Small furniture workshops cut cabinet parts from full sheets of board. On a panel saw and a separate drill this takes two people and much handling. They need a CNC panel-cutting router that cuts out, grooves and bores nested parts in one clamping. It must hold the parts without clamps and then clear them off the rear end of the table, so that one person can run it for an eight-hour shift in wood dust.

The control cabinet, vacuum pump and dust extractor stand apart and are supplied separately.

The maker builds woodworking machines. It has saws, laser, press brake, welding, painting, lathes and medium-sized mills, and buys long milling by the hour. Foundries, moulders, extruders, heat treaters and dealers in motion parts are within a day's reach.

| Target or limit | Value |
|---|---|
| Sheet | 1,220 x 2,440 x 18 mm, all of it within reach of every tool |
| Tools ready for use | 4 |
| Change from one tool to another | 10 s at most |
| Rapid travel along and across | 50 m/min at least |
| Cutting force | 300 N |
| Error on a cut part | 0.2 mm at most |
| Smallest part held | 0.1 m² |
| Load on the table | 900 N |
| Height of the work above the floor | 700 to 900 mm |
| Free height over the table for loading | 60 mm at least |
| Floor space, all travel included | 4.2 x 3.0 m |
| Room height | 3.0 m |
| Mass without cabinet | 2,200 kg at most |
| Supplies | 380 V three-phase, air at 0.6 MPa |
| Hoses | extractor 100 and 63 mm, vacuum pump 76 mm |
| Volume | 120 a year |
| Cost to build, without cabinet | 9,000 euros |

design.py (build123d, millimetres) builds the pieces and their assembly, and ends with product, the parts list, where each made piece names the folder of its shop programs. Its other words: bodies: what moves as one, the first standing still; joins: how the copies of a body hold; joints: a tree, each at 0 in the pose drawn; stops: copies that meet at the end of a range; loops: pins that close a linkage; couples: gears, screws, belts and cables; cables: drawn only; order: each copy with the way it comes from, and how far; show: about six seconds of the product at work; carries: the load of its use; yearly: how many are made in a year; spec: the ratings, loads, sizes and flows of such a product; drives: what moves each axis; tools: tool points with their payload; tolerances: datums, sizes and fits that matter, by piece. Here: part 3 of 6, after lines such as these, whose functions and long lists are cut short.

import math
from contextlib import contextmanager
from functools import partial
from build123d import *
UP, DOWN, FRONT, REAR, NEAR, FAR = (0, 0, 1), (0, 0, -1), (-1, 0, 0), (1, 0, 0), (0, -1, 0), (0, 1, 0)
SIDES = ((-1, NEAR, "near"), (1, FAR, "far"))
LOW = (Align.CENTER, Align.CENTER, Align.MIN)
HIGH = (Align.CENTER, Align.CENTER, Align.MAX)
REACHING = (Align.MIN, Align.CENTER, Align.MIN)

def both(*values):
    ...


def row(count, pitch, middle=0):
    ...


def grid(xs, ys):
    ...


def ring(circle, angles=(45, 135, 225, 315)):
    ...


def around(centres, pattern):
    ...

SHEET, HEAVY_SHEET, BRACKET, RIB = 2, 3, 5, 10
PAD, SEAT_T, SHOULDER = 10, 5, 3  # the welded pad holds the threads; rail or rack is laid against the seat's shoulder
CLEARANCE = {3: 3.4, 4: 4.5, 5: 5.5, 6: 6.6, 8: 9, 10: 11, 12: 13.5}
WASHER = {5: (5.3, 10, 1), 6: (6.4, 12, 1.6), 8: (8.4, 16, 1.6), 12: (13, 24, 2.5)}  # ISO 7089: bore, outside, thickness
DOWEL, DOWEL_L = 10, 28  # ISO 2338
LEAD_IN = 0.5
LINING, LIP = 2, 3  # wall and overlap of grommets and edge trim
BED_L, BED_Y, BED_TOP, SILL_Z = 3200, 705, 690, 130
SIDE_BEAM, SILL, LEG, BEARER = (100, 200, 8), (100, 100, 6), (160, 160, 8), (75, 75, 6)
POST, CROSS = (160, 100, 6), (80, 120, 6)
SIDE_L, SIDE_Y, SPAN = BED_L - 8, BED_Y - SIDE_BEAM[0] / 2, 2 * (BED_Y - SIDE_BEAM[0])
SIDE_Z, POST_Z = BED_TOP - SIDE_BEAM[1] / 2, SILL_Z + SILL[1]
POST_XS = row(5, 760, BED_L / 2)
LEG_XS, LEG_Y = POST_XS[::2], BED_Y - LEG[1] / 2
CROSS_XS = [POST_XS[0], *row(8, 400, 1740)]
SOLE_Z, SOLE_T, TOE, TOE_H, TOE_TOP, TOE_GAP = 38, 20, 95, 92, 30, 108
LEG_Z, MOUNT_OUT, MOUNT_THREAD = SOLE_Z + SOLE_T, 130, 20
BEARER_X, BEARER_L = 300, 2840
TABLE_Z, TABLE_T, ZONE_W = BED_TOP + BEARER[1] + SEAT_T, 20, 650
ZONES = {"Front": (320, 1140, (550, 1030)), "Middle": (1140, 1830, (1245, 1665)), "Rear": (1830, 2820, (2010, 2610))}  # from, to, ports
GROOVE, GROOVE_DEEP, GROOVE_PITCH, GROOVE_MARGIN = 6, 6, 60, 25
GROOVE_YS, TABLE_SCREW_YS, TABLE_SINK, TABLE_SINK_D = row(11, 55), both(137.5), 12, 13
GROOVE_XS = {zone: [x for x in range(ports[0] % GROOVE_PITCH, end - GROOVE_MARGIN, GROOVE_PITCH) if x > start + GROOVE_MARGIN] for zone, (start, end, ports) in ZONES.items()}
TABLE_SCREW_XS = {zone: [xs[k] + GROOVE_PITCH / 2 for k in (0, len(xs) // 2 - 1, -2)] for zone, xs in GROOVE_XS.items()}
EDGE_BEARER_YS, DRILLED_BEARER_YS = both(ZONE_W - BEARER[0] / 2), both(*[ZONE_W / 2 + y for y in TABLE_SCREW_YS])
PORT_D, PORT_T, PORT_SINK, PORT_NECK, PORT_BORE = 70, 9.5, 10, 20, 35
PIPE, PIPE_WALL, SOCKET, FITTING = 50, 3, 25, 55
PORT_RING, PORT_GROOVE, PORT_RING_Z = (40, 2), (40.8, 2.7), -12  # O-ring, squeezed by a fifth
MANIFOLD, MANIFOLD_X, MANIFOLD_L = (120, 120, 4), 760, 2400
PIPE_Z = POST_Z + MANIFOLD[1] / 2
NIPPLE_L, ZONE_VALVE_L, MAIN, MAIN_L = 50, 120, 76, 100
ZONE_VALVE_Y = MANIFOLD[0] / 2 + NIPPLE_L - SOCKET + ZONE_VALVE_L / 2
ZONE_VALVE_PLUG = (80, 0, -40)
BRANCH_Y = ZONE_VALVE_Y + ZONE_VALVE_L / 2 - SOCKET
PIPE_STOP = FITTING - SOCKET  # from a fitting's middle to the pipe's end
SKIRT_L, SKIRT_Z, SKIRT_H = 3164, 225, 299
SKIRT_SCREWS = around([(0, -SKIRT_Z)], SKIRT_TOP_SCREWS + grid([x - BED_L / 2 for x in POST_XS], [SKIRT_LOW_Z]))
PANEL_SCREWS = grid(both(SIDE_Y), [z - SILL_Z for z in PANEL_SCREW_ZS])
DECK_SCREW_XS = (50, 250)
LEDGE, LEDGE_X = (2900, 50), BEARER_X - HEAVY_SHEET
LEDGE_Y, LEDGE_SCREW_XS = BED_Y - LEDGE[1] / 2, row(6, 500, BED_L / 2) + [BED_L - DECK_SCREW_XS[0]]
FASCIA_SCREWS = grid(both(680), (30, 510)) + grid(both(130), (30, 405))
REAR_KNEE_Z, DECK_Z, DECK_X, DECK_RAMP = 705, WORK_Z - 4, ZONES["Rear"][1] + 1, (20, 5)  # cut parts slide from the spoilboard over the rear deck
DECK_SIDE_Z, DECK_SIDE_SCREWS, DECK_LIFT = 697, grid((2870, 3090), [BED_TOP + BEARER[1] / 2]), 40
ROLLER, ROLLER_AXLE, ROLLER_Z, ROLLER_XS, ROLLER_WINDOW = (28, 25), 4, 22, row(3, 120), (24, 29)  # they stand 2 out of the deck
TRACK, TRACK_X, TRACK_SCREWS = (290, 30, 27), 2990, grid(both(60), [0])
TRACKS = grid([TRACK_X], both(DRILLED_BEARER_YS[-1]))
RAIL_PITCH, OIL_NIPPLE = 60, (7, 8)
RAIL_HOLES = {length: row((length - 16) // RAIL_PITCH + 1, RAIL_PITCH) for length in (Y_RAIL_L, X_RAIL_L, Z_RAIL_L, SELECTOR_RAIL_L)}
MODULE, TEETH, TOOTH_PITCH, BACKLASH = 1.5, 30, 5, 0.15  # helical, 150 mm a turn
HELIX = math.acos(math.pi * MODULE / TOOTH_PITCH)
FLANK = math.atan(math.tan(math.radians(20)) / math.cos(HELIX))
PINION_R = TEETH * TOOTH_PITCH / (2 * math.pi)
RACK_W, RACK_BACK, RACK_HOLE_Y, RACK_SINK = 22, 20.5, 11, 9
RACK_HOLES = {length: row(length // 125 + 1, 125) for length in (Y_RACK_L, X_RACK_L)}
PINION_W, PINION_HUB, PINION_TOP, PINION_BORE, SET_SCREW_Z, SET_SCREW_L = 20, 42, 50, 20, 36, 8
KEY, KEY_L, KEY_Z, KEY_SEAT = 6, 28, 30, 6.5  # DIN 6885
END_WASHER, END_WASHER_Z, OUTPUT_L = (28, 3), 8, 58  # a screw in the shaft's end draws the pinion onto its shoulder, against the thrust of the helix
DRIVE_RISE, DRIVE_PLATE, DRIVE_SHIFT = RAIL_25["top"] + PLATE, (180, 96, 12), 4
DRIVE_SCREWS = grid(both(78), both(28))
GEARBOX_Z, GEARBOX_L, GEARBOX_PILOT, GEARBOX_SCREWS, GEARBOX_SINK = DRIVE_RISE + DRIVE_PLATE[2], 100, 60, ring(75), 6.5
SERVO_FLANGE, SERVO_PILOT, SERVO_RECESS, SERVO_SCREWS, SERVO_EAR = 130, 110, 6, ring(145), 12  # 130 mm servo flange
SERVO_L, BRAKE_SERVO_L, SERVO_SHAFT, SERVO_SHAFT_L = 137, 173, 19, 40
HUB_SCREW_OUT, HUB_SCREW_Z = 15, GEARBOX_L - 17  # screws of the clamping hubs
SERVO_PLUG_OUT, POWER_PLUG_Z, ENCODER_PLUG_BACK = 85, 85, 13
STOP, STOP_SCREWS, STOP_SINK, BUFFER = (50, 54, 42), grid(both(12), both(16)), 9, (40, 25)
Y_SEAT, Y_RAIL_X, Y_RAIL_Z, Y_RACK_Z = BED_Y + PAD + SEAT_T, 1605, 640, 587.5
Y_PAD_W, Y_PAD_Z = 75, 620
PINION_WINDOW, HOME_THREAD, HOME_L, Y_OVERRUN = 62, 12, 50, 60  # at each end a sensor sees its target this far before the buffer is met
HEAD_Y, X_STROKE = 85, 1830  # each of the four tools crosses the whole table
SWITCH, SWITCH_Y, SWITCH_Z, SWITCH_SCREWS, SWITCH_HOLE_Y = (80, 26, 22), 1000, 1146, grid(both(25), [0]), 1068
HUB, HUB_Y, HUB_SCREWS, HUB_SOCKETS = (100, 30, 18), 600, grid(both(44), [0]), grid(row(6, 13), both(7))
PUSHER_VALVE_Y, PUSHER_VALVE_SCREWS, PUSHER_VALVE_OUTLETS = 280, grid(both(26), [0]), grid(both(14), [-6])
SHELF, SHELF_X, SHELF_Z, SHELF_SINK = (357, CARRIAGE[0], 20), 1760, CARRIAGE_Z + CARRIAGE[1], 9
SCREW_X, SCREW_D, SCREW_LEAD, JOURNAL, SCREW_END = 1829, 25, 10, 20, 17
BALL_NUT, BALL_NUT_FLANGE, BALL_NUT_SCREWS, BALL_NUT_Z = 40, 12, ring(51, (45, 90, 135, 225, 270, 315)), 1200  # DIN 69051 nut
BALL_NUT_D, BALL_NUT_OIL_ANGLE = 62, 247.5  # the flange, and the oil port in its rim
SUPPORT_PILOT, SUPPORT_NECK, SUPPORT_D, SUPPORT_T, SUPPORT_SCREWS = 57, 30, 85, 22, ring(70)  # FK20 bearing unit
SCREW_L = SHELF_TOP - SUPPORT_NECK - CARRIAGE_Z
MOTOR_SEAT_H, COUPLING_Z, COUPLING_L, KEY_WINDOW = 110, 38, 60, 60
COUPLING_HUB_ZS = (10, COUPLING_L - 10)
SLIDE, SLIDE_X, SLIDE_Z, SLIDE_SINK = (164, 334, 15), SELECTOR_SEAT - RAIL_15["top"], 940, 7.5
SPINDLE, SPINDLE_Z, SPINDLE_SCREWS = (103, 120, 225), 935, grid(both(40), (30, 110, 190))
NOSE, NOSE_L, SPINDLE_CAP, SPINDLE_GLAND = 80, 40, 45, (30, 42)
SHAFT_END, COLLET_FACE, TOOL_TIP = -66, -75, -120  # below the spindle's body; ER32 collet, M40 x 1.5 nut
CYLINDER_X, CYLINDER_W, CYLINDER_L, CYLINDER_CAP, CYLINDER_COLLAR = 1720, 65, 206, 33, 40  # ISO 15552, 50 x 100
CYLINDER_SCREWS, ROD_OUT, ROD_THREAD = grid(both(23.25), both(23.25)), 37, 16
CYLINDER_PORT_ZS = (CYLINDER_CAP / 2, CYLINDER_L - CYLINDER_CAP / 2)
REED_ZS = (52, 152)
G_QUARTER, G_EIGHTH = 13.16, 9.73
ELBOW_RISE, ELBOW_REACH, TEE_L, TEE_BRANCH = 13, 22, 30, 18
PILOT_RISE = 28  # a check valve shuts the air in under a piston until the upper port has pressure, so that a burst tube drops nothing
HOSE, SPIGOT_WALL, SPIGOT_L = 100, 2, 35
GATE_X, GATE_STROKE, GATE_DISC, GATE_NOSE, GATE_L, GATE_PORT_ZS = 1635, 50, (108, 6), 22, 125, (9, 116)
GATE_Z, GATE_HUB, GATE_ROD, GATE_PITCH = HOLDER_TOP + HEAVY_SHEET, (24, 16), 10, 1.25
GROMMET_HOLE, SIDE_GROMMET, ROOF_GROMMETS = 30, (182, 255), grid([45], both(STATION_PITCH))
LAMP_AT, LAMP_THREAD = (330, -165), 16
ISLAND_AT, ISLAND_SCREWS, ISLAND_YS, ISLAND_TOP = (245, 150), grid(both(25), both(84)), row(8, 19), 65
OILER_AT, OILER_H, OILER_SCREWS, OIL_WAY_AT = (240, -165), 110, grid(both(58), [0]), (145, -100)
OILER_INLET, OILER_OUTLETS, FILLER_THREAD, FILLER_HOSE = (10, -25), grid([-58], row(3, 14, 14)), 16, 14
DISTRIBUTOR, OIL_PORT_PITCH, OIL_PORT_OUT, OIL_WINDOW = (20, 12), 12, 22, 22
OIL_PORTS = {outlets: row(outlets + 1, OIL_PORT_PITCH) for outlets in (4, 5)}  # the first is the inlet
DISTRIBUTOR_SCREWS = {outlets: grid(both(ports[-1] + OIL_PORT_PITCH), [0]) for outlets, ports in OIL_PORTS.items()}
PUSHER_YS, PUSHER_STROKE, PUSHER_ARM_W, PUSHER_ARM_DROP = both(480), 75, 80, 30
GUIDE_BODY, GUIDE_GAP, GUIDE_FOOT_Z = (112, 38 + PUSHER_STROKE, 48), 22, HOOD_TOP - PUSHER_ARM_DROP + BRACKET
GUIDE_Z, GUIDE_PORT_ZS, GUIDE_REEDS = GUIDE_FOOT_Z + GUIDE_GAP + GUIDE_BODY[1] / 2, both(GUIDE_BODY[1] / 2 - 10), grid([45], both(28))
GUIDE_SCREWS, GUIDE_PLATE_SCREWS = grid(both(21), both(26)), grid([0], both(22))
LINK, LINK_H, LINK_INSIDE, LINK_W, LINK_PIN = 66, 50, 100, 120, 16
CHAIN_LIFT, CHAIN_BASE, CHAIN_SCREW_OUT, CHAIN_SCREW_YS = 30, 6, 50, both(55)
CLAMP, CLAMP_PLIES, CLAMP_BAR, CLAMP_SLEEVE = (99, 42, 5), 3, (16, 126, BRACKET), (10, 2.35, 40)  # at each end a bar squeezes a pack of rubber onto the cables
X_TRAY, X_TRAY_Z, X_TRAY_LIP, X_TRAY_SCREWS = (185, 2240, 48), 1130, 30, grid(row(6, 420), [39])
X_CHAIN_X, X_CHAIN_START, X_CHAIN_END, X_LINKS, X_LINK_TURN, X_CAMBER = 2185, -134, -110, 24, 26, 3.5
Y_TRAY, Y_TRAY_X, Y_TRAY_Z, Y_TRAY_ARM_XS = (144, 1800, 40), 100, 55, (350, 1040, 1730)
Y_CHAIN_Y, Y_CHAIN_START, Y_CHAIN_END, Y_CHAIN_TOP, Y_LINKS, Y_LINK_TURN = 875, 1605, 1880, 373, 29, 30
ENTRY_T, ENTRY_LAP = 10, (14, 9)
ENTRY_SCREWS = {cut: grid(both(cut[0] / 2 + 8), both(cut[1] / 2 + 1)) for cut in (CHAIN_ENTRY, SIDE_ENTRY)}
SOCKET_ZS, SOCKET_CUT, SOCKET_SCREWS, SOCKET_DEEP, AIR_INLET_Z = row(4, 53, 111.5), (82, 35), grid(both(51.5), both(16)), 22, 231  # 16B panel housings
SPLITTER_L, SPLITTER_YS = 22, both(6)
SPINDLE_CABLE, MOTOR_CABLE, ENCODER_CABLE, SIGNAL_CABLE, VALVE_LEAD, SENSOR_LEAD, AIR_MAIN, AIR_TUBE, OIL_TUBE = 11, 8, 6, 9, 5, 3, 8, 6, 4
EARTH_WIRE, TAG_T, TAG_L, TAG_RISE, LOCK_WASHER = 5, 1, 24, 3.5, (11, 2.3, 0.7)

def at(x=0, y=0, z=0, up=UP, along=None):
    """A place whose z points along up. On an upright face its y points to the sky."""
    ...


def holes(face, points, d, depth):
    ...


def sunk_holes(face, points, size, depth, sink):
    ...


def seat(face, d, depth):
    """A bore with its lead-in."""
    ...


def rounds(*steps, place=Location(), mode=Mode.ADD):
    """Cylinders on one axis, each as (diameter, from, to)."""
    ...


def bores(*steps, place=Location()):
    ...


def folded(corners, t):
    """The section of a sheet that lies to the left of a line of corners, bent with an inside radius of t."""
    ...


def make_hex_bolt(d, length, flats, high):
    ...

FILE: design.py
def make_entry_plate(cut, cables):
    """A frame with a membrane, which is pierced for each cable and seals on it."""
    with BuildPart() as part:
        with BuildSketch():
            RectangleRounded(cut[0] + 2 * ENTRY_LAP[0], cut[1] + 2 * ENTRY_LAP[1], 4)
            for place, d in cables:
                with Locations(place):
                    Circle(d / 2, mode=Mode.SUBTRACT)
        extrude(amount=ENTRY_T)
        holes(at(z=ENTRY_T), ENTRY_SCREWS[cut], CLEARANCE[4], ENTRY_T)
    return part.part


def make_grommet(bore):
    with BuildPart() as part:
        rounds((GROMMET_HOLE + 3, -SHEET - 2, -SHEET), (GROMMET_HOLE, -SHEET, 0), (GROMMET_HOLE + 6, 0, 2))
        bores((24, -SHEET - 2, 2 if bore else 0))
    return part.part


def make_round_trim(hole, t):
    """A rubber lining for a hole in a wall of thickness t."""
    with BuildPart() as part:
        rounds((hole + 2 * min(LIP, hole / 12), -t - LINING, -t), (hole, -t, 0), (hole + 2 * LIP, 0, LINING))
        Hole(hole / 2 - LINING)
    return part.part


def make_window_trim(w, h, r, t):
    with BuildPart() as part:
        with BuildSketch(Plane.XY, Plane.XY.offset(-t - LINING)):
            RectangleRounded(w + 2 * LIP, h + 2 * LIP, r + LIP)
        extrude(amount=LINING)
        with BuildSketch():
            RectangleRounded(w, h, r)
        extrude(amount=-t)
        with BuildSketch():
            RectangleRounded(w - 2 * LINING, h - 2 * LINING, r - LINING)
        extrude(amount=t + LINING, both=True, mode=Mode.SUBTRACT)
    return part.part


def make_notch_trim(w, h, r):
    with BuildPart() as part:
        add(make_window_trim(w, 2 * h, r, SHEET))
        split(bisect_by=Plane.ZX.offset(LINING))
    return part.part


# ---------------------------------------------------------------- bought: guides
def rail_section(size, play):
    w, waist, h = size["w"] / 2 + play, size["waist"] / 2 + play, size["h"]
    half = [(w, -play), (w, 0.45 * h), (waist, 0.58 * h), (waist, 0.68 * h), (w, 0.8 * h), (w, 0.95 * h + play), (w - 0.05 * h, h + play)]
    with BuildSketch(Plane.YZ) as section:
        Polygon(*half, *[(-y, z) for y, z in half[::-1]], align=None)
    return section.sketch


def make_rail(size, length):
    with BuildPart() as part:
        extrude(rail_section(size, 0), length / 2, both=True)
        holes(at(z=size["h"]), grid(RAIL_HOLES[length], [0]), size["hole"], size["h"])
        holes(at(z=size["h"]), grid(RAIL_HOLES[length], [0]), size["head"], size["sink"])
    return part.part


def make_block(size):
    high = size["top"] - size["gap"]
    with BuildPart() as part:
        with Locations((0, 0, size["gap"])):
            Box(size["steel"], size["wide"], high, align=LOW)
            Box(size["long"], size["wide"] - 1.5, high - 1.5, align=LOW)  # end caps and wipers
        if "nipple" in size:
            rounds((OIL_NIPPLE[0], 0, OIL_NIPPLE[1]), place=at(size["long"] / 2, 0, size["nipple"], REAR))
        extrude(rail_section(size, 0.05), size["long"], both=True, mode=Mode.SUBTRACT)
        holes(at(z=size["top"]), grid(both(size["square"] / 2), both(size["square"] / 2)), size["screw"], size["deep"])
    return part.part


def make_roller_track():
    length, w, h = TRACK
    with BuildPart() as part:
        extrude(Plane.YZ * folded([(-w / 2, h), (-w / 2, 0), (w / 2, 0), (w / 2, h)], SHEET), length / 2, both=True)
        for x in ROLLER_XS:
            rounds((ROLLER_AXLE, -w / 2, w / 2), place=at(x, 0, ROLLER_Z, FAR))
        holes(at(z=SHEET), TRACK_SCREWS, CLEARANCE[5], SHEET)
    return part.part


def make_roller():
    with BuildPart() as part:
        Cylinder(ROLLER[0] / 2, ROLLER[1])
        chamfer(part.edges().filter_by(GeomType.CIRCLE), 1)
        Hole(ROLLER_AXLE / 2 + 0.15)
    return part.part


# ---------------------------------------------------------------- bought: drives
def make_rack(length):
    tip, root = -MODULE, 1.25 * MODULE
    half_gap = lambda y: (TOOTH_PITCH / 2 + BACKLASH) / 2 - y * math.tan(FLANK)
    gaps = row(length // TOOTH_PITCH + 1, TOOTH_PITCH, -RACK_W / 2 * math.tan(HELIX))
    teeth = [(x + side * half_gap(y), y) for x in gaps for side, y in ((-1, tip), (-1, root), (1, root), (1, tip))][2:-2]
    with BuildPart() as part:
        with BuildSketch():
            Polygon(*teeth, (teeth[-1][0], RACK_BACK), (teeth[0][0], RACK_BACK), align=None)
        extrude(amount=RACK_W / math.cos(HELIX), dir=(math.sin(HELIX), 0, math.cos(HELIX)))
        sunk_holes(at(z=RACK_W), grid(RACK_HOLES[length], [RACK_HOLE_Y]), 6, RACK_W, RACK_SINK)
    return part.part


def make_pinion():
    base, twist = PINION_R * math.cos(FLANK), math.degrees(PINION_W * math.tan(HELIX) / PINION_R)
    involute = lambda angle: math.tan(angle) - angle
    half_tooth = lambda r: math.degrees(math.pi / (2 * TEETH) + involute(FLANK) - involute(math.acos(min(base / r, 1))))
    radii = (PINION_R - 1.25 * MODULE, PINION_R - 0.5 * MODULE, PINION_R + 0.25 * MODULE, PINION_R + MODULE)  # flanks in three facets
    outline = [ring(2 * r, [90 + twist / 2 + 360 * k / TEETH + side * half_tooth(r)])[0] for k in range(TEETH) for side in (-1, 1) for r in radii[::-side]]
    start = (RACK_W - PINION_W) / 2
    with BuildPart() as part:
        with BuildSketch(Plane.XY.offset(start), mode=Mode.PRIVATE) as section:
            Polygon(*outline, align=None)
        add(Solid.extrude_linear_with_rotation(section.sketch.face(), (0, 0, start), (0, 0, PINION_W), -twist))
        rounds((PINION_HUB, start + 1, PINION_TOP))
        seat(at(z=PINION_TOP), PINION_BORE, PINION_TOP)
        bores((END_WASHER[0] + 1, 0, END_WASHER_Z))
        Box(KEY_SEAT + KEY + 0.3, KEY, PINION_TOP, align=REACHING, mode=Mode.SUBTRACT)
        holes(at(PINION_HUB / 2, up=REAR), [(0, SET_SCREW_Z)], 6, PINION_HUB / 2 - KEY_SEAT - KEY - 0.3)
    return part.part


def make_parallel_key():
    with BuildPart() as part:
        with BuildSketch():
            SlotOverall(KEY_L, KEY)
        extrude(amount=KEY)
        chamfer(part.edges().filter_by(Plane.XY), 0.3)
    return part.part


def make_gearbox_case():
    with BuildPart() as part:
        rounds((GEARBOX_PILOT - 0.04, -3, 0), (90, 0, GEARBOX_L))
        with BuildSketch(Plane.XY.offset(GEARBOX_L)):
            RectangleRounded(SERVO_FLANGE, SERVO_FLANGE, 12)
        extrude(amount=-25)
        bores((25.1, -3, 20), (62, 20, 46), (40.1, 46, GEARBOX_L), (48, GEARBOX_L - 30, GEARBOX_L))
        holes(at(HUB_SCREW_OUT, SERVO_FLANGE / 2, HUB_SCREW_Z, FAR), [(0, 0)], 10, SERVO_FLANGE / 2)  # a key reaches the hub's screw here
        seat(at(z=GEARBOX_L), SERVO_PILOT, SERVO_RECESS)
        holes(at(up=DOWN), GEARBOX_SCREWS, 6, 13)
        holes(at(z=GEARBOX_L), SERVO_SCREWS, 8, 16)
    return part.part


def make_gearbox_output():
    with BuildPart() as part:
        rounds((PINION_BORE - 0.02, -OUTPUT_L, 0), (25, PINION_TOP - GEARBOX_Z, 21), (60, 20.1, 45.9))
        chamfer(part.edges().sort_by(Axis.Z)[0], LEAD_IN)
        holes(at(z=-OUTPUT_L, up=DOWN), [(0, 0)], 6, 16)  # centre hole DIN 332 D M6
        with Locations(at(KEY_SEAT, 0, KEY_Z - GEARBOX_Z, REAR, UP)):
            add(make_parallel_key(), mode=Mode.SUBTRACT)
    return part.part


def clamping_hub(z):
    """The slit of a hub, and the hole for the M5 screw that draws it shut."""
    with Locations((15, 0, z)):
        Box(30, 1.5, 20, mode=Mode.SUBTRACT)
    bores((5, -20, 0), (CLEARANCE[5], 0, 20), (9, 5, 20), place=at(HUB_SCREW_OUT, 0, z, FAR))


def make_gearbox_input():
    with BuildPart() as part:
        rounds((40, 46, GEARBOX_L - 7))
        seat(at(z=GEARBOX_L - 7), SERVO_SHAFT, SERVO_SHAFT_L - 5)
        clamping_hub(HUB_SCREW_Z)
    return part.part


def make_servo_stator(length):
    with BuildPart() as part:
        with BuildSketch():
            RectangleRounded(SERVO_FLANGE, SERVO_FLANGE, 12)
        extrude(amount=SERVO_EAR)
        with BuildSketch():
            RegularPolygon(62, 8, major_radius=False, rotation=22.5)
        extrude(amount=length - 2 * ENCODER_PLUG_BACK)
        rounds((SERVO_PILOT - 0.04, -5, 0), (90, 0, length))
        rounds((28, 0, SERVO_PLUG_OUT), place=at(z=POWER_PLUG_Z, up=REAR))
        rounds((20, 0, SERVO_PLUG_OUT), place=at(z=length - ENCODER_PLUG_BACK, up=REAR))
        bores((SERVO_SHAFT + 0.1, -5, 15), (61, 15, 95))
        holes(at(z=SERVO_EAR), SERVO_SCREWS, CLEARANCE[8], SERVO_EAR)
    return part.part


def make_servo_rotor():
    with BuildPart() as part:
        rounds((SERVO_SHAFT, -SERVO_SHAFT_L, 20), (60, 15.1, 94.9))
        chamfer(part.edges().sort_by(Axis.Z)[0], LEAD_IN)
    return part.part


def make_ball_screw():
    journal_end = SCREW_L + SUPPORT_NECK + SUPPORT_T + 14
    with BuildPart() as part:
        rounds((JOURNAL + 0.01, -16, 0))  # k5, for the foot bearing
        rounds((JOURNAL, 0, journal_end), (SCREW_D, 0, SCREW_L), (SCREW_END, journal_end, journal_end + 27))
        ends = part.edges().filter_by(GeomType.CIRCLE).sort_by(Axis.Z)
        chamfer([ends[0], ends[-1]], LEAD_IN)
    return part.part


def make_ball_nut():
    with BuildPart() as part:
        rounds((BALL_NUT_D, -BALL_NUT_FLANGE, 0))
        Box(48, BALL_NUT_D, BALL_NUT_FLANGE, align=HIGH, mode=Mode.INTERSECT)
        rounds((OIL_NIPPLE[0], 0, BALL_NUT_D / 2 + OIL_NIPPLE[1]), place=Rot(0, 0, BALL_NUT_OIL_ANGLE) * at(z=-BALL_NUT_FLANGE / 2, up=REAR))
        holes(at(), BALL_NUT_SCREWS, CLEARANCE[6], BALL_NUT_FLANGE)
        rounds((BALL_NUT - 0.04, 0, 73))
        chamfer(part.edges().sort_by(Axis.Z)[-1], 0.8)
        Hole(SCREW_D / 2 + 0.05)
    return part.part


def make_support_housing():
    with BuildPart() as part:
        rounds((SUPPORT_PILOT - 0.04, -SUPPORT_NECK, 0), (SUPPORT_D - 0.06, 0, SUPPORT_T))
        bores((36, -SUPPORT_NECK, SUPPORT_T), (40.1, -18, 10))
        sunk_holes(at(z=SUPPORT_T), SUPPORT_SCREWS, 6, SUPPORT_T, 8)
    return part.part


def make_support_rings():
    with BuildPart() as part:
        rounds((28, -SUPPORT_NECK, SUPPORT_T), (40, -17.98, 9.98))
        Hole(JOURNAL / 2)
    return part.part


def make_coupling():
    with BuildPart() as part:
        rounds((44, 0, 24), (40, 24, COUPLING_L - 24), (44, COUPLING_L - 24, COUPLING_L))
        bores((SCREW_END, 0, COUPLING_L / 2), (SERVO_SHAFT, COUPLING_L / 2, COUPLING_L))
        for z in COUPLING_HUB_ZS:
            clamping_hub(z)
    return part.part


# ---------------------------------------------------------------- bought: spindles and tools
def make_spindle_body():
    deep, wide, high = SPINDLE
    with BuildPart() as part:
        Box(deep, wide, high, align=LOW)
        chamfer(part.edges().filter_by(Axis.Z), 8)
        rounds((NOSE, -NOSE_L, 0))
        chamfer(part.edges().sort_by(Axis.Z)[0], 1)
        for y in both(SPINDLE_GLAND[1]):  # cable glands
            rounds((19, high, high + SPINDLE_CAP + 10), place=at(SPINDLE_GLAND[0], y))
        bores((40.1, -NOSE_L, 30), (61, 30, 190))
        holes(at(deep / 2, 0, SLIDE_Z - SPINDLE_Z, REAR), SPINDLE_SCREWS, 8, 16)
    return part.part


def make_spindle_cowl():
    deep, wide, _ = SPINDLE
    with BuildPart() as part:
        Box(deep, wide, SPINDLE_CAP, align=LOW)
        chamfer(part.edges().filter_by(Axis.Z), 8)
        chamfer(part.edges().group_by(Axis.Z)[-1], 6)
        with Locations((-deep / 2 - 13, 0, -25)):  # terminal box
            Box(26, 70, 80)
        with Locations(*[(x, 0, SPINDLE_CAP) for x in row(6, 10, -8)]):  # fan grille
            Box(5, 56, 4, align=HIGH, mode=Mode.SUBTRACT)
        holes(at(z=SPINDLE_CAP), grid(SPINDLE_GLAND[:1], both(SPINDLE_GLAND[1])), 19.2, SPINDLE_CAP)
    return part.part

def make_spindle_shaft():
    with BuildPart() as part:
        rounds((40, SHAFT_END, 31), (60, 30.05, 189.95))
        with Locations((0, 0, SHAFT_END)):  # ER32 taper, 8 degrees a side
            Cone(16, 16 - 32 * math.tan(math.radians(8)), 32, align=LOW, mode=Mode.SUBTRACT)
    return part.part


def make_collet(shank):
    with BuildPart() as part:
        Cone(16, 16 - 30 * math.tan(math.radians(8)), 30, align=LOW)
        rounds((32, -5, 0), (24, COLLET_FACE - SHAFT_END, 0))
        Hole(shank / 2 - 0.02)  # the nut draws the jaws onto the shank
        with Locations((0, 0, COLLET_FACE - SHAFT_END)):
            Box(40, 0.8, 32, align=LOW, mode=Mode.SUBTRACT)
            Box(0.8, 40, 32, align=LOW, mode=Mode.SUBTRACT)
    return part.part


def make_collet_nut():
    with BuildPart() as part:
        rounds((50, 0, 23))
        chamfer(part.edges().sort_by(Axis.Z)[0], 2)
        bores((24.2, 0, 4), (40, 4, 23))
        with PolarLocations(25, 6):
            Box(5, 6, 12, align=LOW, mode=Mode.SUBTRACT)
    return part.part


def make_cutter(d, shank):
    with BuildPart() as part:
        rounds((d, 0, 26), (shank, 26, 72))
        with PolarLocations(0.12 * d, 2):  # two straight flutes
            Box(d, d, 24, align=Align.MIN, mode=Mode.SUBTRACT)
    return part.part


def make_hose_clamp():
    with BuildPart() as part:
        rounds((HOSE + 6, -6, 6))
        rounds((11, -14, 14), place=at(-HOSE / 2 - 7, up=NEAR))
        Hole(HOSE / 2)
    return part.part


# ---------------------------------------------------------------- bought: air and vacuum parts
def make_cylinder_barrel():
    with BuildPart() as part:
        with BuildSketch(Plane.XY, Plane.XY.offset(CYLINDER_L - CYLINDER_CAP)):
            RectangleRounded(CYLINDER_W, CYLINDER_W, 6.5)
        extrude(amount=CYLINDER_CAP)
        with BuildSketch():
            RectangleRounded(CYLINDER_W - 6, CYLINDER_W - 6, 8)
        extrude(amount=CYLINDER_L)
        rounds((CYLINDER_COLLAR - 0.1, -26.8, CYLINDER_L + 4))
        with Locations(*[(0, CYLINDER_W / 2 - 1, z) for z in REED_ZS]):  # reed switches
            Box(6, 6, 24)
        bores((50, CYLINDER_CAP, CYLINDER_L - CYLINDER_CAP), (20.1, -27, CYLINDER_CAP))
        holes(at(up=DOWN), CYLINDER_SCREWS, 8, 16)
        holes(at(0, CYLINDER_W / 2, up=FAR), grid([0], CYLINDER_PORT_ZS), G_QUARTER, 10)
    return part.part


def make_cylinder_rod():
    top = ROD_OUT + CYLINDER_L - CYLINDER_CAP
    with BuildPart() as part:
        rounds((ROD_THREAD, -32, 0), (20, 0, top), (49.9, top - 40, top))
        chamfer(part.edges().sort_by(Axis.Z)[0], 1)
    return part.part


def make_gate_barrel():
    with BuildPart() as part:
        rounds((GATE_NOSE, -20, 0), (30, 0, 18), (27, 0, GATE_L), (30, GATE_L - 18, GATE_L), (GATE_NOSE, 0, GATE_L + 22))
        bores((GATE_ROD + 0.1, -20, 20), (25, 20, GATE_L - 20))
        holes(at(15, up=REAR), grid([0], GATE_PORT_ZS), G_EIGHTH, 7)
    return part.part


def make_gate_rod():
    with BuildPart() as part:
        rounds((GATE_ROD, -50, GATE_L - 20), (24.9, 21 + GATE_STROKE, GATE_L - 20))
    return part.part


def make_air_elbow(thread):
    with BuildPart() as part:
        rounds((thread, -6, 0), (thread + 3, 0, ELBOW_RISE + 7))
        rounds((12, 0, ELBOW_REACH), place=at(z=ELBOW_RISE, up=REAR))
        bores((6, 0, ELBOW_REACH), place=at(z=ELBOW_RISE, up=REAR))
        bores((5, -6, ELBOW_RISE))
    return part.part


def make_check_valve(thread):
    with BuildPart() as part:
        add(make_air_elbow(thread))
        rounds((thread + 3, ELBOW_RISE + 7, PILOT_RISE + 7))
        rounds((12, 0, ELBOW_REACH), place=at(z=PILOT_RISE, up=REAR))
        bores((AIR_TUBE, 6, ELBOW_REACH), place=at(z=PILOT_RISE, up=REAR))
    return part.part


def make_air_tee():
    branch = at(z=TEE_L / 2, up=REAR)
    with BuildPart() as part:
        rounds((AIR_TUBE, -8, 0), (12, 0, TEE_L))
        rounds((11, 0, TEE_BRANCH), place=branch)
        bores((4, -8, TEE_L), (AIR_TUBE, TEE_L - 10, TEE_L))
        bores((3, 0, TEE_BRANCH), (AIR_TUBE, TEE_BRANCH - 10, TEE_BRANCH), place=branch)
    return part.part


def make_guided_body():
    w, h, t = GUIDE_BODY
    with BuildPart() as part:
        Box(w, h, t)
        chamfer(part.edges().filter_by(Axis.Y), 3)
        holes(at(0, -h / 2, up=NEAR), grid(both(39), [0]), 20.1, h)
        bores((16.1, 0, 12), (32, 12, 26 + PUSHER_STROKE), place=at(0, -h / 2, up=FAR))
        holes(at(z=t / 2), GUIDE_SCREWS, CLEARANCE[6], t)
        holes(at(z=t / 2), grid([0], GUIDE_PORT_ZS), G_EIGHTH, 7)
        with Locations(*[(*place, t / 2) for place in GUIDE_REEDS]):  # reed switches
            Box(6, 20, 6)
    return part.part


def make_guided_rods():
    piston = GUIDE_GAP + PUSHER_STROKE
    with BuildPart() as part:
        Box(GUIDE_BODY[2] - 4, GUIDE_BODY[0] - 2, 12, align=LOW)
        rounds((16, 0, piston + 26), (31.9, piston + 12, piston + 26))
        for y in both(39):
            rounds((20, 0, 90 + PUSHER_STROKE), place=at(0, y))
        holes(at(z=12), GUIDE_PLATE_SCREWS, 6, 12)
    return part.part


def make_valve_island():
    with BuildPart() as part:
        Box(70, 180, 25, align=LOW)
        with Locations(*[(0, y, 25) for y in ISLAND_YS]):
            Box(60, 18, 28, align=LOW)
            with Locations((45, 0, 2)):  # coils
                Box(30, 17, 34, align=LOW)
        with Locations(*grid(both(12), ISLAND_YS)):
            Cylinder(6, ISLAND_TOP, align=LOW)
        holes(at(z=ISLAND_TOP), grid(both(12), ISLAND_YS), 6, 8)
        holes(at(-35, up=FRONT), [(60, 13)], 8, 10)
        with Locations((-39, 30, 13)):  # multipole plug
            Box(8, 36, 14)
        holes(at(z=25), ISLAND_SCREWS, CLEARANCE[4], 25)
    return part.part


def make_pusher_valve():
    with BuildPart() as part:
        Box(66, 27, 18, align=LOW)
        with Locations((48, 0)):
            Box(30, 22, 24, align=LOW)
        holes(at(z=18), PUSHER_VALVE_SCREWS, CLEARANCE[4], 18)
        holes(at(z=18), grid(row(3, 14), both(6)), 6, 8)
    return part.part


def pipe_fitting(ways):
    with BuildPart() as part:
        Box(*[PIPE + 12] * 3)
        fillet(part.edges(), 12)
        for way in ways:
            rounds((PIPE + 10, 0, FITTING), place=at(up=way))
        Box(*[PIPE - 4] * 3, mode=Mode.SUBTRACT)
        for way in ways:
            bores((PIPE - 2 * PIPE_WALL, 0, FITTING), (PIPE + 0.2, PIPE_STOP, FITTING), place=at(up=way))
    return part.part


def make_pipe_elbow():
    return pipe_fitting((REAR, UP))


def make_pipe_corner():
    return pipe_fitting((FRONT, FAR, UP))


def make_zone_valve():
    half = ZONE_VALVE_L / 2
    with BuildPart() as part:
        rounds((PIPE + 12, -half, half), (80, -20, 20), (86, -42, -22), (86, 22, 42), place=at(up=FAR))  # the body lifts out between its two union nuts
        rounds((30, 0, 50), place=at(up=REAR))
        with Locations((ZONE_VALVE_PLUG[0], 0)):  # actuator
            Box(64, 70, -2 * ZONE_VALVE_PLUG[2])
        bores((PIPE - 2 * PIPE_WALL, -half, half), (PIPE + 0.2, -half, SOCKET - half), (PIPE + 0.2, half - SOCKET, half), place=at(up=FAR))
    return part.part


def make_air_inlet():
    with BuildPart() as part:
        add(make_hex_bolt(16, SOCKET_DEEP, 22, 8))
        rounds((14, 0, 24))
        Hole(4)
    return part.part


def make_air_splitter():
    with BuildPart() as part:
        with BuildSketch():
            SlotCenterToCenter(2 * SPLITTER_YS[1], 14)
        extrude(amount=SPLITTER_L)
        rounds((AIR_MAIN, -16, 0))
        bores((6, -16, 8))
        holes(at(z=SPLITTER_L), grid(SPLITTER_YS, [0]), AIR_MAIN, SPLITTER_L - 4)
    return part.part


def make_oil_pump():
    with BuildPart() as part:
        Box(132, 90, 4, align=LOW)
        with BuildSketch():
            RectangleRounded(96, 86, 12)
        extrude(amount=OILER_H)
        with Locations((0, 0, OILER_H)):
            Box(100, 90, 40, align=HIGH)
        rounds((30, OILER_H, OILER_H + 10), place=at(*OILER_INLET))
        for x, y in OILER_OUTLETS:
            rounds((9, 0, 10), place=at(x, y, OILER_H - 20, REAR))
        holes(at(z=4), OILER_SCREWS, CLEARANCE[5], 4)
    return part.part


def make_oil_filler():
    with BuildPart() as part:
        rounds((FILLER_THREAD, -14, 0), (36, 0, 12), (40, 12, 20))
        chamfer(part.edges().sort_by(Axis.Z)[-1], 2)
        bores((10, -14, 3), (30, 3, 17))
    return part.part


def make_oil_distributor(outlets):
    screws, t = DISTRIBUTOR_SCREWS[outlets], DISTRIBUTOR[1]
    with BuildPart() as part:
        Box(2 * screws[1][0] + OIL_PORT_PITCH, *DISTRIBUTOR, align=LOW)
        for x in OIL_PORTS[outlets]:
            rounds((9, 0, OIL_PORT_OUT), place=at(x, 0, t / 2, FAR))
        holes(at(z=t), screws, CLEARANCE[5], t)
    return part.part


# ---------------------------------------------------------------- bought: electrics and cable chains
def make_socket(contacts, d):
    with BuildPart() as part:
        Box(113, 43, 4, align=LOW)
        Box(92, 41, 28, align=LOW)
        fillet(part.edges().filter_by(Axis.Z), 3)
        Box(SOCKET_CUT[0] - 4, SOCKET_CUT[1] - 2, SOCKET_DEEP, align=HIGH)
        holes(at(z=28), contacts, d, 8)
        holes(at(z=4), SOCKET_SCREWS, CLEARANCE[4], 4)
    return part.part


def make_earth_terminal():
    with BuildPart() as part:
        rounds((12, 0, TAG_T))
        Box(TAG_L / 2 + 2, 5, TAG_T, align=REACHING)
        rounds((2 * TAG_RISE - 0.4, TAG_L / 2, TAG_L), place=at(z=TAG_RISE, up=REAR))
        Hole(3.2)
    return part.part


def make_home_sensor():
    with BuildPart() as part:
        rounds((HOME_THREAD, 0, 42), (10, 42, HOME_L))
    return part.part


def make_limit_switch():
    with BuildPart() as part:
        Box(*SWITCH, align=LOW)
        chamfer(part.edges().group_by(Axis.Z)[-1], 2)
        holes(at(z=SWITCH[2]), SWITCH_SCREWS, CLEARANCE[4], SWITCH[2])
    return part.part


def make_sensor_hub():
    with BuildPart() as part:
        Box(*HUB, align=LOW)
        with Locations(*HUB_SOCKETS):
            Cylinder(5, HUB[2] + 8, align=LOW)
        holes(at(z=HUB[2]), HUB_SCREWS, CLEARANCE[4], HUB[2])
    return part.part


def make_status_lamp():
    with BuildPart() as part:
        rounds((LAMP_THREAD, -14, 0), (30, 0, 6), (18, 0, 170), (30, 170, 250))
        fillet(part.edges().sort_by(Axis.Z)[-1], 8)
    return part.part


def chain_cheeks(pins):
    """The two cheeks round one pivot of a cable chain: inner ones with pins, which reach back, or outer ones with eyes, which reach forward."""
    inside, middle, outside, way = LINK_INSIDE / 2, (LINK_INSIDE + LINK_W) / 4, LINK_W / 2, -1 if pins else 1
    with BuildPart() as part:
        with BuildSketch(Plane.XZ.offset(inside if pins else middle + 0.2)):
            Circle(LINK_H / 2)
            with Locations((way * LINK / 4, 0)):
                Rectangle(LINK / 2, LINK_H)
        extrude(amount=middle - inside - 0.2)
        with Locations((way * (LINK / 2 - 3.5), -middle)):
            Box(7, outside - inside, LINK_H)
        rounds((LINK_PIN if pins else LINK_PIN + 0.3, inside, outside + 1), place=at(up=NEAR), mode=Mode.ADD if pins else Mode.SUBTRACT)
        mirror(about=Plane.XZ)
    return part.part


def make_chain_link():
    with BuildPart() as part:
        add(chain_cheeks(False))
        with Locations((LINK, 0)):
            add(chain_cheeks(True))
        with Locations(*[(LINK / 2, 0, z) for z in both(LINK_H / 2 - 2.5)]):  # cross bars
            Box(14, LINK_INSIDE, 5)
            Box(32, LINK_INSIDE - 1, 5)
    return part.part


def make_chain_end(pins):
    way = -1 if pins else 1
    with BuildPart() as part:
        add(chain_cheeks(pins))
        with Locations((way * (CHAIN_SCREW_OUT - 4), 0, -CHAIN_LIFT)):
            Box(40, LINK_W, CHAIN_BASE, align=LOW)
        holes(at(z=CHAIN_BASE - CHAIN_LIFT), grid([way * CHAIN_SCREW_OUT], CHAIN_SCREW_YS), CLEARANCE[5], CHAIN_BASE)
    return part.part


# ---------------------------------------------------------------- where each copy goes, in the order of assembly
# Screws on the gantry and the head, and those of rails, racks and stops, are set with medium thread locker.
PLACES, BODIES, JOINS, STEPS = {}, {"bed": []}, [], [[]]
JOINTS, COUPLES, LOOPS, STOPS, DRIVES, CABLES = [], [], [], [], [], []


def fit(piece, body, places, way=UP, travel=150, with_last=False, **how):
    """Places copies of a piece on a body as the next step, or with the last one, and gives their names."""
    places = places if isinstance(places, list) else [places]
    known = PLACES.setdefault(piece, [])
    copies = [f"{piece}-{len(known) + k + 1}" for k in range(len(places))]
    known += places
    BODIES.setdefault(body, []).extend(copies)
    if with_last:
        STEPS[-1][-1]["put"] += copies
    else:
        STEPS[-1].append({"put": list(copies), **(how or {"from": list(way), "travel": travel})})
    return copies


def bolt(d, length, body, face, points, z=0, head="Cap", **how):
    return fit(f"{head} screw M{d}x{length}", body, [face * Pos(x, y, z) for x, y in points], Plane(face).z_dir, length + 10, **how)


def bolt_on_washer(d, length, body, face, points, z=0, kind="Washer"):
    fit(f"{kind} M{d}", body, [face * Pos(x, y, z) for x, y in points], Plane(face).z_dir, 30)
    bolt(d, length, body, face, points, z + WASHER[d][2])


def clinch(d, body, sheet, face, points, z=0):
    """Nuts pressed into the back of a sheet, which lies at z on the face that the screws go into."""
    join("press", fit(f"Clinch nut M{d}", body, [face * at(x, y, z, DOWN) for x, y in points], -Plane(face).z_dir, 10), sheet)


def dowel(body, seat_copies, face, points, way):
    """Pins across a joint face, reamed and driven once the pieces are lined up."""
    join("press", fit("Dowel", body, [face * Pos(x, y, -DOWEL_L / 2) for x, y in points], way, 60), seat_copies)


def join(how, these, those):
    JOINS.extend([a, b, how] for a in these for b in those)


@contextmanager
def aside(name, way=UP, travel=150, **how):
    """What is fitted inside is built aside, and comes in as one."""
    STEPS.append([])
    yield
    steps = STEPS.pop()
    STEPS[-1] += [{"group": name, "steps": steps}, {"put": ["@" + name], **(how or {"from": list(way), "travel": travel})}]


def joint(name, kind, on, moves, place, axis, **more):
    JOINTS.append({"name": name, "type": kind, "on": on, "moves": moves, "at": list(place), "axis": list(axis), **more})


def flipped(side, x, y, z, t):
    """A flat piece that lies face up on the far side and face down on the near side."""
    return at(x, side * y, z if side > 0 else z + t, (0, 0, side))


def cast(piece, body, places, bases):
    """A resin seat at each place, which sticks to its base."""
    for copy, base in zip(fit(piece, body, places, in_place="poured"), bases):
        join("glue", [copy], [base])


def guide(name, size, length, fixed, moving, place, block_places, screw_length, nipples_out=False):
    fit(f"{name} rail", fixed, place, Plane(place).z_dir)
    bolt(size["screw"], screw_length, fixed, place, grid(RAIL_HOLES[length], [0]), size["h"] - size["sink"])
    for block, other in zip(block_places, block_places[::-1]):
        off, faces_other = block.position - place.position, (other.position - block.position).dot(Plane(block).x_dir) > 0  # each block goes on from the nearer end
        fit(f"{name} block", moving, block * Rot(0, 0, 180 * (faces_other == nipples_out)), off.normalized(), length / 2 - off.length + size["long"])


def end_stop(body, place, block="Stop block", buffer="Buffer", size=STOP, screws=STOP_SCREWS, screw_length=45):
    """A block with its buffer, which points along the place's x."""
    if block:  # else it is in its place already
        fit(block, body, place, Plane(place).z_dir)
    bolt(8, screw_length, body, place, screws, size[2] - STOP_SINK)
    return fit(buffer, body, place * at(size[0] / 2, 0, size[2] / 2, REAR), Plane(place).x_dir, 22)[0]


def distributor(piece, outlets, body, place):
    fit(piece, body, place, Plane(place).z_dir, 40)
    bolt(5, 20, body, place, DISTRIBUTOR_SCREWS[outlets], DISTRIBUTOR[1])


def cylinder_fittings(size, body, lower, upper, branch):
    """A check valve in the lower port, and in the upper one an elbow with the tee for its pilot air."""
    fit(f"{size} check valve", body, lower, Plane(lower).z_dir, 20)
    elbow = fit(f"{size} air elbow", body, upper, Plane(upper).z_dir, 20)
    tee = at(*(upper * Pos(ELBOW_REACH, 0, ELBOW_RISE)).position, tuple(Plane(upper).x_dir), branch)
    join("press", fit("Air tee", body, tee, Plane(tee).z_dir, 20), elbow)  # a push-in collet holds its stem


def earth(body, place):
    """A ring terminal under a screw of its own, on a spot that is left bare."""
    fit("Earth terminal", body, place, Plane(place).z_dir, 40)
    fit("Lock washer", body, place * Pos(0, 0, TAG_T), Plane(place).z_dir, 40)
    bolt(6, 12, body, place, [(0, 0)], TAG_T + LOCK_WASHER[2])


def rack(axis, length, body, place):
    copy = fit(f"{axis} rack", body, place, Plane(place).z_dir)[0]
    bolt(6, 25, body, place, grid(RACK_HOLES[length], [RACK_HOLE_Y]), RACK_W - RACK_SINK)
    return copy


def rack_drive(name, axis, travel, body, place, rack_copy):
    """Pinion, gearbox and servo. place lies on the rack's seat, with z toward the motor and y toward the rack."""
    plane, pinion_body, rotor_body = Plane(place), f"{name} pinion", f"{name} rotor"
    out, gearbox, motor = plane.z_dir, place * Pos(0, 0, GEARBOX_Z), place * Pos(0, 0, GEARBOX_Z + GEARBOX_L)
    motor, case = at(*motor.position, tuple(out), REAR), gearbox * Rot(0, 0, 180)  # the hub's screw faces away from the rack
    with aside(f"{name} drive", path=[list(plane.y_dir * -4), list(out * 150)]):
        fit("Gearbox case", body, case, out)
        output = fit("Gearbox output", pinion_body, gearbox, with_last=True)
        sun = fit("Gearbox input", rotor_body, case, with_last=True)
        fit("Gearbox hub screw", rotor_body, case * at(HUB_SCREW_OUT, 5, HUB_SCREW_Z, FAR), with_last=True)
        fit("Drive plate", body, place * Pos(0, 0, DRIVE_RISE), -out)
        bolt(6, 16, body, place * at(z=DRIVE_RISE + GEARBOX_SINK, up=DOWN), GEARBOX_SCREWS)
        fit("Parallel key", pinion_body, place * at(KEY_SEAT, 0, KEY_Z, REAR, UP), plane.x_dir, 30)
        pinion = fit(f"{axis} pinion", pinion_body, place, -out)
        fit("End washer", pinion_body, place * at(z=END_WASHER_Z, up=DOWN), -out, 30)
        bolt(6, 16, pinion_body, place * at(z=END_WASHER_Z, up=DOWN), [(0, 0)], END_WASHER[1], "Button")
        fit("Set screw", pinion_body, place * at(KEY_SEAT + KEY + SET_SCREW_L, 0, SET_SCREW_Z, REAR), plane.x_dir, 20)
        stator = fit("Servo stator", body, motor, out)
        rotor = fit("Servo rotor", rotor_body, motor, with_last=True)
        bolt(8, 25, body, motor, SERVO_SCREWS, SERVO_EAR)
    bolt_on_washer(8, 25, body, gearbox, DRIVE_SCREWS)
    join("clamp", sun, rotor)
    joint(pinion_body, "hinge", body, pinion_body, gearbox.position, out)
    joint(rotor_body, "hinge", body, rotor_body, motor.position, out)
    COUPLES.append({"follows": pinion_body, "drive": axis, "ratio": round(plane.x_dir.dot(Vector(travel))) * 360 / (TEETH * TOOTH_PITCH), "between": pinion + [rack_copy], "unit": True})
    COUPLES.append({"follows": rotor_body, "drive": pinion_body, "ratio": 5, "between": sun + output, "unit": True})
    return stator + rotor


def chain_headings(links, turn, camber, reach, rise):
    """Each link's angle to the tray (a flat run, the bend, a cambered run) when the last pivot lies reach along and rise above the first."""
    shape = lambda flat, last: [min(max((k + 1 - flat) * turn, 0), last - camber * (links - 1 - k)) for k in range(links)]
    end = lambda *sizes: sum(complex(*step) for step in ring(2 * LINK, shape(*sizes)))
    flat, last = (links + reach / LINK - 180 / turn) / 2, 170 + 4 * camber
    for _ in range(30):
        here = end(flat, last)
        miss, a, b = complex(reach, rise) - here, (end(flat + 1e-6, last) - here) * 1e6, (end(flat, last + 1e-6) - here) * 1e6
        flat, last = flat + (miss / b).imag / (a / b).imag, last + (miss / a).imag / (b / a).imag
    return shape(flat, last)


CHAINS = {  # links, bend and camber at each pivot, reach and rise as drawn
    "Y": (Y_LINKS, Y_LINK_TURN, 0, Y_CHAIN_START - Y_CHAIN_END, Y_CHAIN_TOP - Y_TRAY_Z - HEAVY_SHEET - 2 * CHAIN_LIFT),
    "X": (X_LINKS, X_LINK_TURN, X_CAMBER, X_CHAIN_START - HEAD_Y - X_CHAIN_END, SHELF_Z - RIB - X_TRAY_Z - HEAVY_SHEET - 2 * CHAIN_LIFT)}


def chain_bends(axis, moved=0):
    *make, reach, rise = CHAINS[axis]
    headings = chain_headings(*make, reach - moved, rise)
    return [b - a for a, b in zip([0] + headings, headings)]


def clamp_cables(axis, body, end, place):
    """The screws of a chain's end also draw the bar down onto its sleeves."""
    base, top = CHAIN_BASE - CHAIN_LIFT, CHAIN_BASE - CHAIN_LIFT + CLAMP_SLEEVE[2]
    up = Plane(place).z_dir
    for x in row(CLAMP_PLIES, CLAMP[2]):
        join("glue", fit("Cable clamp", body, place * at(x, up=REAR if axis == "Y" else FRONT), up, 50), end)
    fit("Spacer sleeve", body, [place * Pos(0, y, base) for y in CHAIN_SCREW_YS], up, 50)
    fit("Clamp bar", body, place * Pos(0, 0, top), up, 15)
    bolt(5, 60, body, place, grid([0], CHAIN_SCREW_YS), top + CLAMP_BAR[2])


def cable_chain(axis, fixed, moving, place):
    pin, last = -Plane(place).y_dir, fixed
    clamp_cables(axis, fixed, fit("Chain fixed end", fixed, place), place * Pos(-CHAIN_SCREW_OUT, 0))
    for k, bend in enumerate(chain_bends(axis), 1):
        place, link = place * Rot(0, -bend, 0), f"{axis} link {k}"
        fit("Chain link", link, place, in_place="opened")  # its cheeks snap over the pins of the one before
        joint(link, "hinge", last, link, place.position, pin, range=[-0.1 - bend, 31 - bend], limp=k > 1)
        place, last = place * Pos(LINK, 0, 0), link
    LOOPS.append({"between": [last, moving], "at": list(place.position), "axis": list(pin)})
    place = at(*place.position, DOWN, REAR if axis == "Y" else FAR)
    clamp_cables(axis, moving, fit("Chain moving end", moving, place, in_place="opened"), place * Pos(CHAIN_SCREW_OUT, 0))


def weld_bed():
    # Bed, uprights and beam are welded in jigs and stress-relieved, and are drilled and given their seats afterwards; here the finished pieces go together
    sills, beams, pads = [], [], []
    for side, out, name in SIDES:
        legs = []
        for x in LEG_XS:
            mount = at(x, side * (LEG_Y + MOUNT_OUT))
            fit("Levelling pad", "bed", mount)
            with aside(f"{name} leg at {x:.0f}"):
                sole = fit("Sole", "bed", at(x, side * LEG_Y, SOLE_Z, along=(-side, 0, 0)))
                leg = fit("Leg", "bed", at(x, side * LEG_Y, LEG_Z))
                toes = fit("Toe", "bed", [at(x + dx, side * BED_Y, LEG_Z, (side, 0, 0)) for dx in both(TOE_GAP / 2)], out)
            join("weld", leg + toes, sole)
            join("weld", toes, leg)
            legs += leg
        sills += fit(f"{name.title()} sill", "bed", at(BED_L / 2, side * SIDE_Y, SILL_Z + SILL[1] / 2))
        join("weld", sills[-1:], legs)
    ties = fit("Tie", "bed", [at(x, 0, SILL_Z + SILL[1] / 2) for x in POST_XS])
    join("weld", ties, sills)
    with aside("vacuum manifold"):
        manifold = fit("Manifold", "bed", at(MANIFOLD_X, 0, PIPE_Z))
        join("weld", fit("Manifold cap", "bed", at(MANIFOLD_X, 0, PIPE_Z, FRONT), FRONT), manifold)
        cap = fit("Manifold outlet cap", "bed", at(MANIFOLD_X + MANIFOLD_L, 0, PIPE_Z, REAR), REAR)
        join("weld", cap, manifold + fit("Vacuum main", "bed", at(MANIFOLD_X + MANIFOLD_L + HEAVY_SHEET, 0, PIPE_Z, REAR), REAR))
        for side, out, _ in SIDES:
            join("weld", fit("Manifold nipple", "bed", [at(ports[1], side * MANIFOLD[0] / 2, PIPE_Z, out) for _, _, ports in ZONES.values()], out), manifold)
    join("weld", manifold, ties[1:])
    for (side, out, _), sill in zip(SIDES, sills):
        posts = fit("Post", "bed", [at(x, side * SIDE_Y, POST_Z, along=(-side, 0, 0)) for x in POST_XS])
        beams += fit("Side beam", "bed", at(BED_L / 2, side * SIDE_Y, SIDE_Z, along=(-side, 0, 0)))
        join("weld", posts, [sill, beams[-1]])
        pads += fit("Y pad", "bed", at(Y_RAIL_X, side * BED_Y, Y_PAD_Z, out), out)
        join("weld", pads[-1:], beams[-1:])
    members = fit("Cross member", "bed", [at(x, 0, BED_TOP - CROSS[1] / 2) for x in CROSS_XS])
    join("weld", members, beams)
    bearer_z = BED_TOP + BEARER[1] / 2
    drilled = fit("Drilled bearer", "bed", [at(BEARER_X, y, bearer_z) for y in DRILLED_BEARER_YS])
    others = fit("Plain bearer", "bed", at(BEARER_X, 0, bearer_z))
    others += fit("Edge bearer", "bed", [at(BEARER_X, y, bearer_z, up) for y, up in zip(EDGE_BEARER_YS, (UP, DOWN))])
    join("weld", drilled + others, members[1:] + fit("Bearer cap", "bed", at(BEARER_X, 0, BED_TOP, FRONT), FRONT))
    mounts = PLACES["Levelling pad"]
    fit("Nut M20", "bed", [mount * Pos(0, 0, LEG_Z) for mount in mounts], travel=60)
    for k, screw in enumerate(fit("Levelling screw", "bed", [mount * Pos(0, 0, 102) for mount in mounts], travel=90), 1):
        join("rests", [screw], [f"Levelling pad-{k}"])
    cast("Y seat", "bed", [place * Pos(0, 0, PAD) for place in PLACES["Y pad"]], pads)
    cast("Cored table seat", "bed", [at(BEARER_X, y, TABLE_Z - SEAT_T) for y in DRILLED_BEARER_YS], drilled)
    cast("Table seat", "bed", [at(BEARER_X, y, TABLE_Z - SEAT_T) for y in (0, *EDGE_BEARER_YS)], others)


def fit_table():
    for side, out, name in SIDES:
        y = side * ZONE_W / 2
        for k, (zone, (start, _, ports)) in enumerate(ZONES.items()):
            valve = fit("Zone valve", "bed", at(ports[1], side * ZONE_VALVE_Y, PIPE_Z), out, 40)
            branch = fit("Branch pipe", "bed", at(ports[1], side * BRANCH_Y, PIPE_Z, out), out, 40)
            corner = fit("Pipe corner", "bed", at(ports[1], y, PIPE_Z, along=FAR if side > 0 else REAR), out, 40)
            run = fit(f"{zone} zone pipe", "bed", at(ports[0] + PIPE_STOP, y, PIPE_Z, REAR), path=[[-40, 0, 0], [0, side * 120, 0], [-ports[1], 0, 0]])
            elbow = fit("Pipe elbow", "bed", at(ports[0], y, PIPE_Z), FRONT, 40)
            risers = fit("Riser pipe", "bed", [at(x, y, PIPE_Z + PIPE_STOP) for x in ports])
            plate = fit(f"{zone} zone plate", "bed", at(start, y, TABLE_Z))
            bolt_on_washer(6, 22, "bed", at(0, y, TABLE_Z), grid(TABLE_SCREW_XS[zone], TABLE_SCREW_YS), TABLE_T - TABLE_SINK, "Sealing washer")
            for x in ports:
                with aside(f"{name} port at {x}"):
                    mouth = at(x, y, TABLE_Z + TABLE_T - PORT_SINK)
                    join("glue", fit("Vacuum port", "bed", mouth), plate)  # bedded in sealant
                    fit("Port ring", "bed", mouth * Pos(0, 0, PORT_RING_Z), DOWN, 30)
            join("rests", fit(f"{zone} sealing cord", "bed", at(GROOVE_XS[zone][0], y, TABLE_Z + TABLE_T - GROOVE_DEEP)), plate)  # pushed into its groove by hand
            line = [f"Manifold nipple-{k + 1 + len(ZONES) * (side > 0)}", *valve, *branch, *corner, *run, *elbow, risers[0]]
            for a, b in [*zip(line, line[1:]), (corner[0], risers[1])]:
                join("glue", [b], [a])  # solvent cement, and epoxy on the steel nipple


def fit_bed_panels():
    with aside("front panel", FRONT):
        clinch(4, "bed", fit("Front panel", "bed", at(z=SILL_Z)), at(0, 0, SILL_Z, FRONT), FASCIA_SCREWS)
    bolt(5, 10, "bed", at(z=BED_TOP), grid(DECK_SCREW_XS, both(LEDGE_Y)), SHEET, "Button")
    fit("Ledge strip", "bed", [at(LEDGE_X, y, BED_TOP) for y in both(LEDGE_Y)])
    bolt(5, 10, "bed", at(z=BED_TOP), grid(LEDGE_SCREW_XS, both(LEDGE_Y)), SHEET, "Button")
    fit("Fascia", "bed", at(-SHEET, 0, SILL_Z), FRONT)
    bolt(5, 10, "bed", at(0, 0, SILL_Z, FRONT), PANEL_SCREWS, 2 * SHEET, "Button")
    bolt(4, 6, "bed", at(0, 0, SILL_Z, FRONT), FASCIA_SCREWS, 2 * SHEET, "Button")
    for (x, y), (_, _, name) in zip(TRACKS, SIDES):
        fit("Roller track", "bed", at(x, y, TABLE_Z))
        for k, dx in enumerate(ROLLER_XS, 1):
            roller, place = f"{name} roller {k}", at(x + dx, y, TABLE_Z + ROLLER_Z, FAR)
            fit("Roller", roller, place, with_last=True)
            joint(roller, "hinge", "bed", roller, place.position, FAR)
    bolt(5, 14, "bed", at(z=TABLE_Z), around(TRACKS, TRACK_SCREWS), SHEET)
    with aside("rear deck", path=[[0, 0, DECK_LIFT], [450, 0, 0]]):
        panel = fit("Rear panel", "bed", at(BED_L, 0, SILL_Z))
        for side, out, _ in SIDES:
            join("weld", fit("Deck side", "bed", at(DECK_X, side * ZONE_W + SHEET * (side > 0), DECK_SIDE_Z, NEAR), out), panel)
    bolt(5, 10, "bed", at(BED_L, 0, SILL_Z, REAR), PANEL_SCREWS, SHEET, "Button")
    for side, out, _ in SIDES:
        bolt(5, 10, "bed", at(0, side * ZONE_W, 0, out), [(-side * x, z) for x, z in DECK_SIDE_SCREWS], SHEET, "Button")
        place = at(BED_L / 2, side * BED_Y, SKIRT_Z, out)
        fit("Side skirt", "bed", place, out)
        bolt(5, 10, "bed", place, SKIRT_SCREWS, SHEET, "Button")
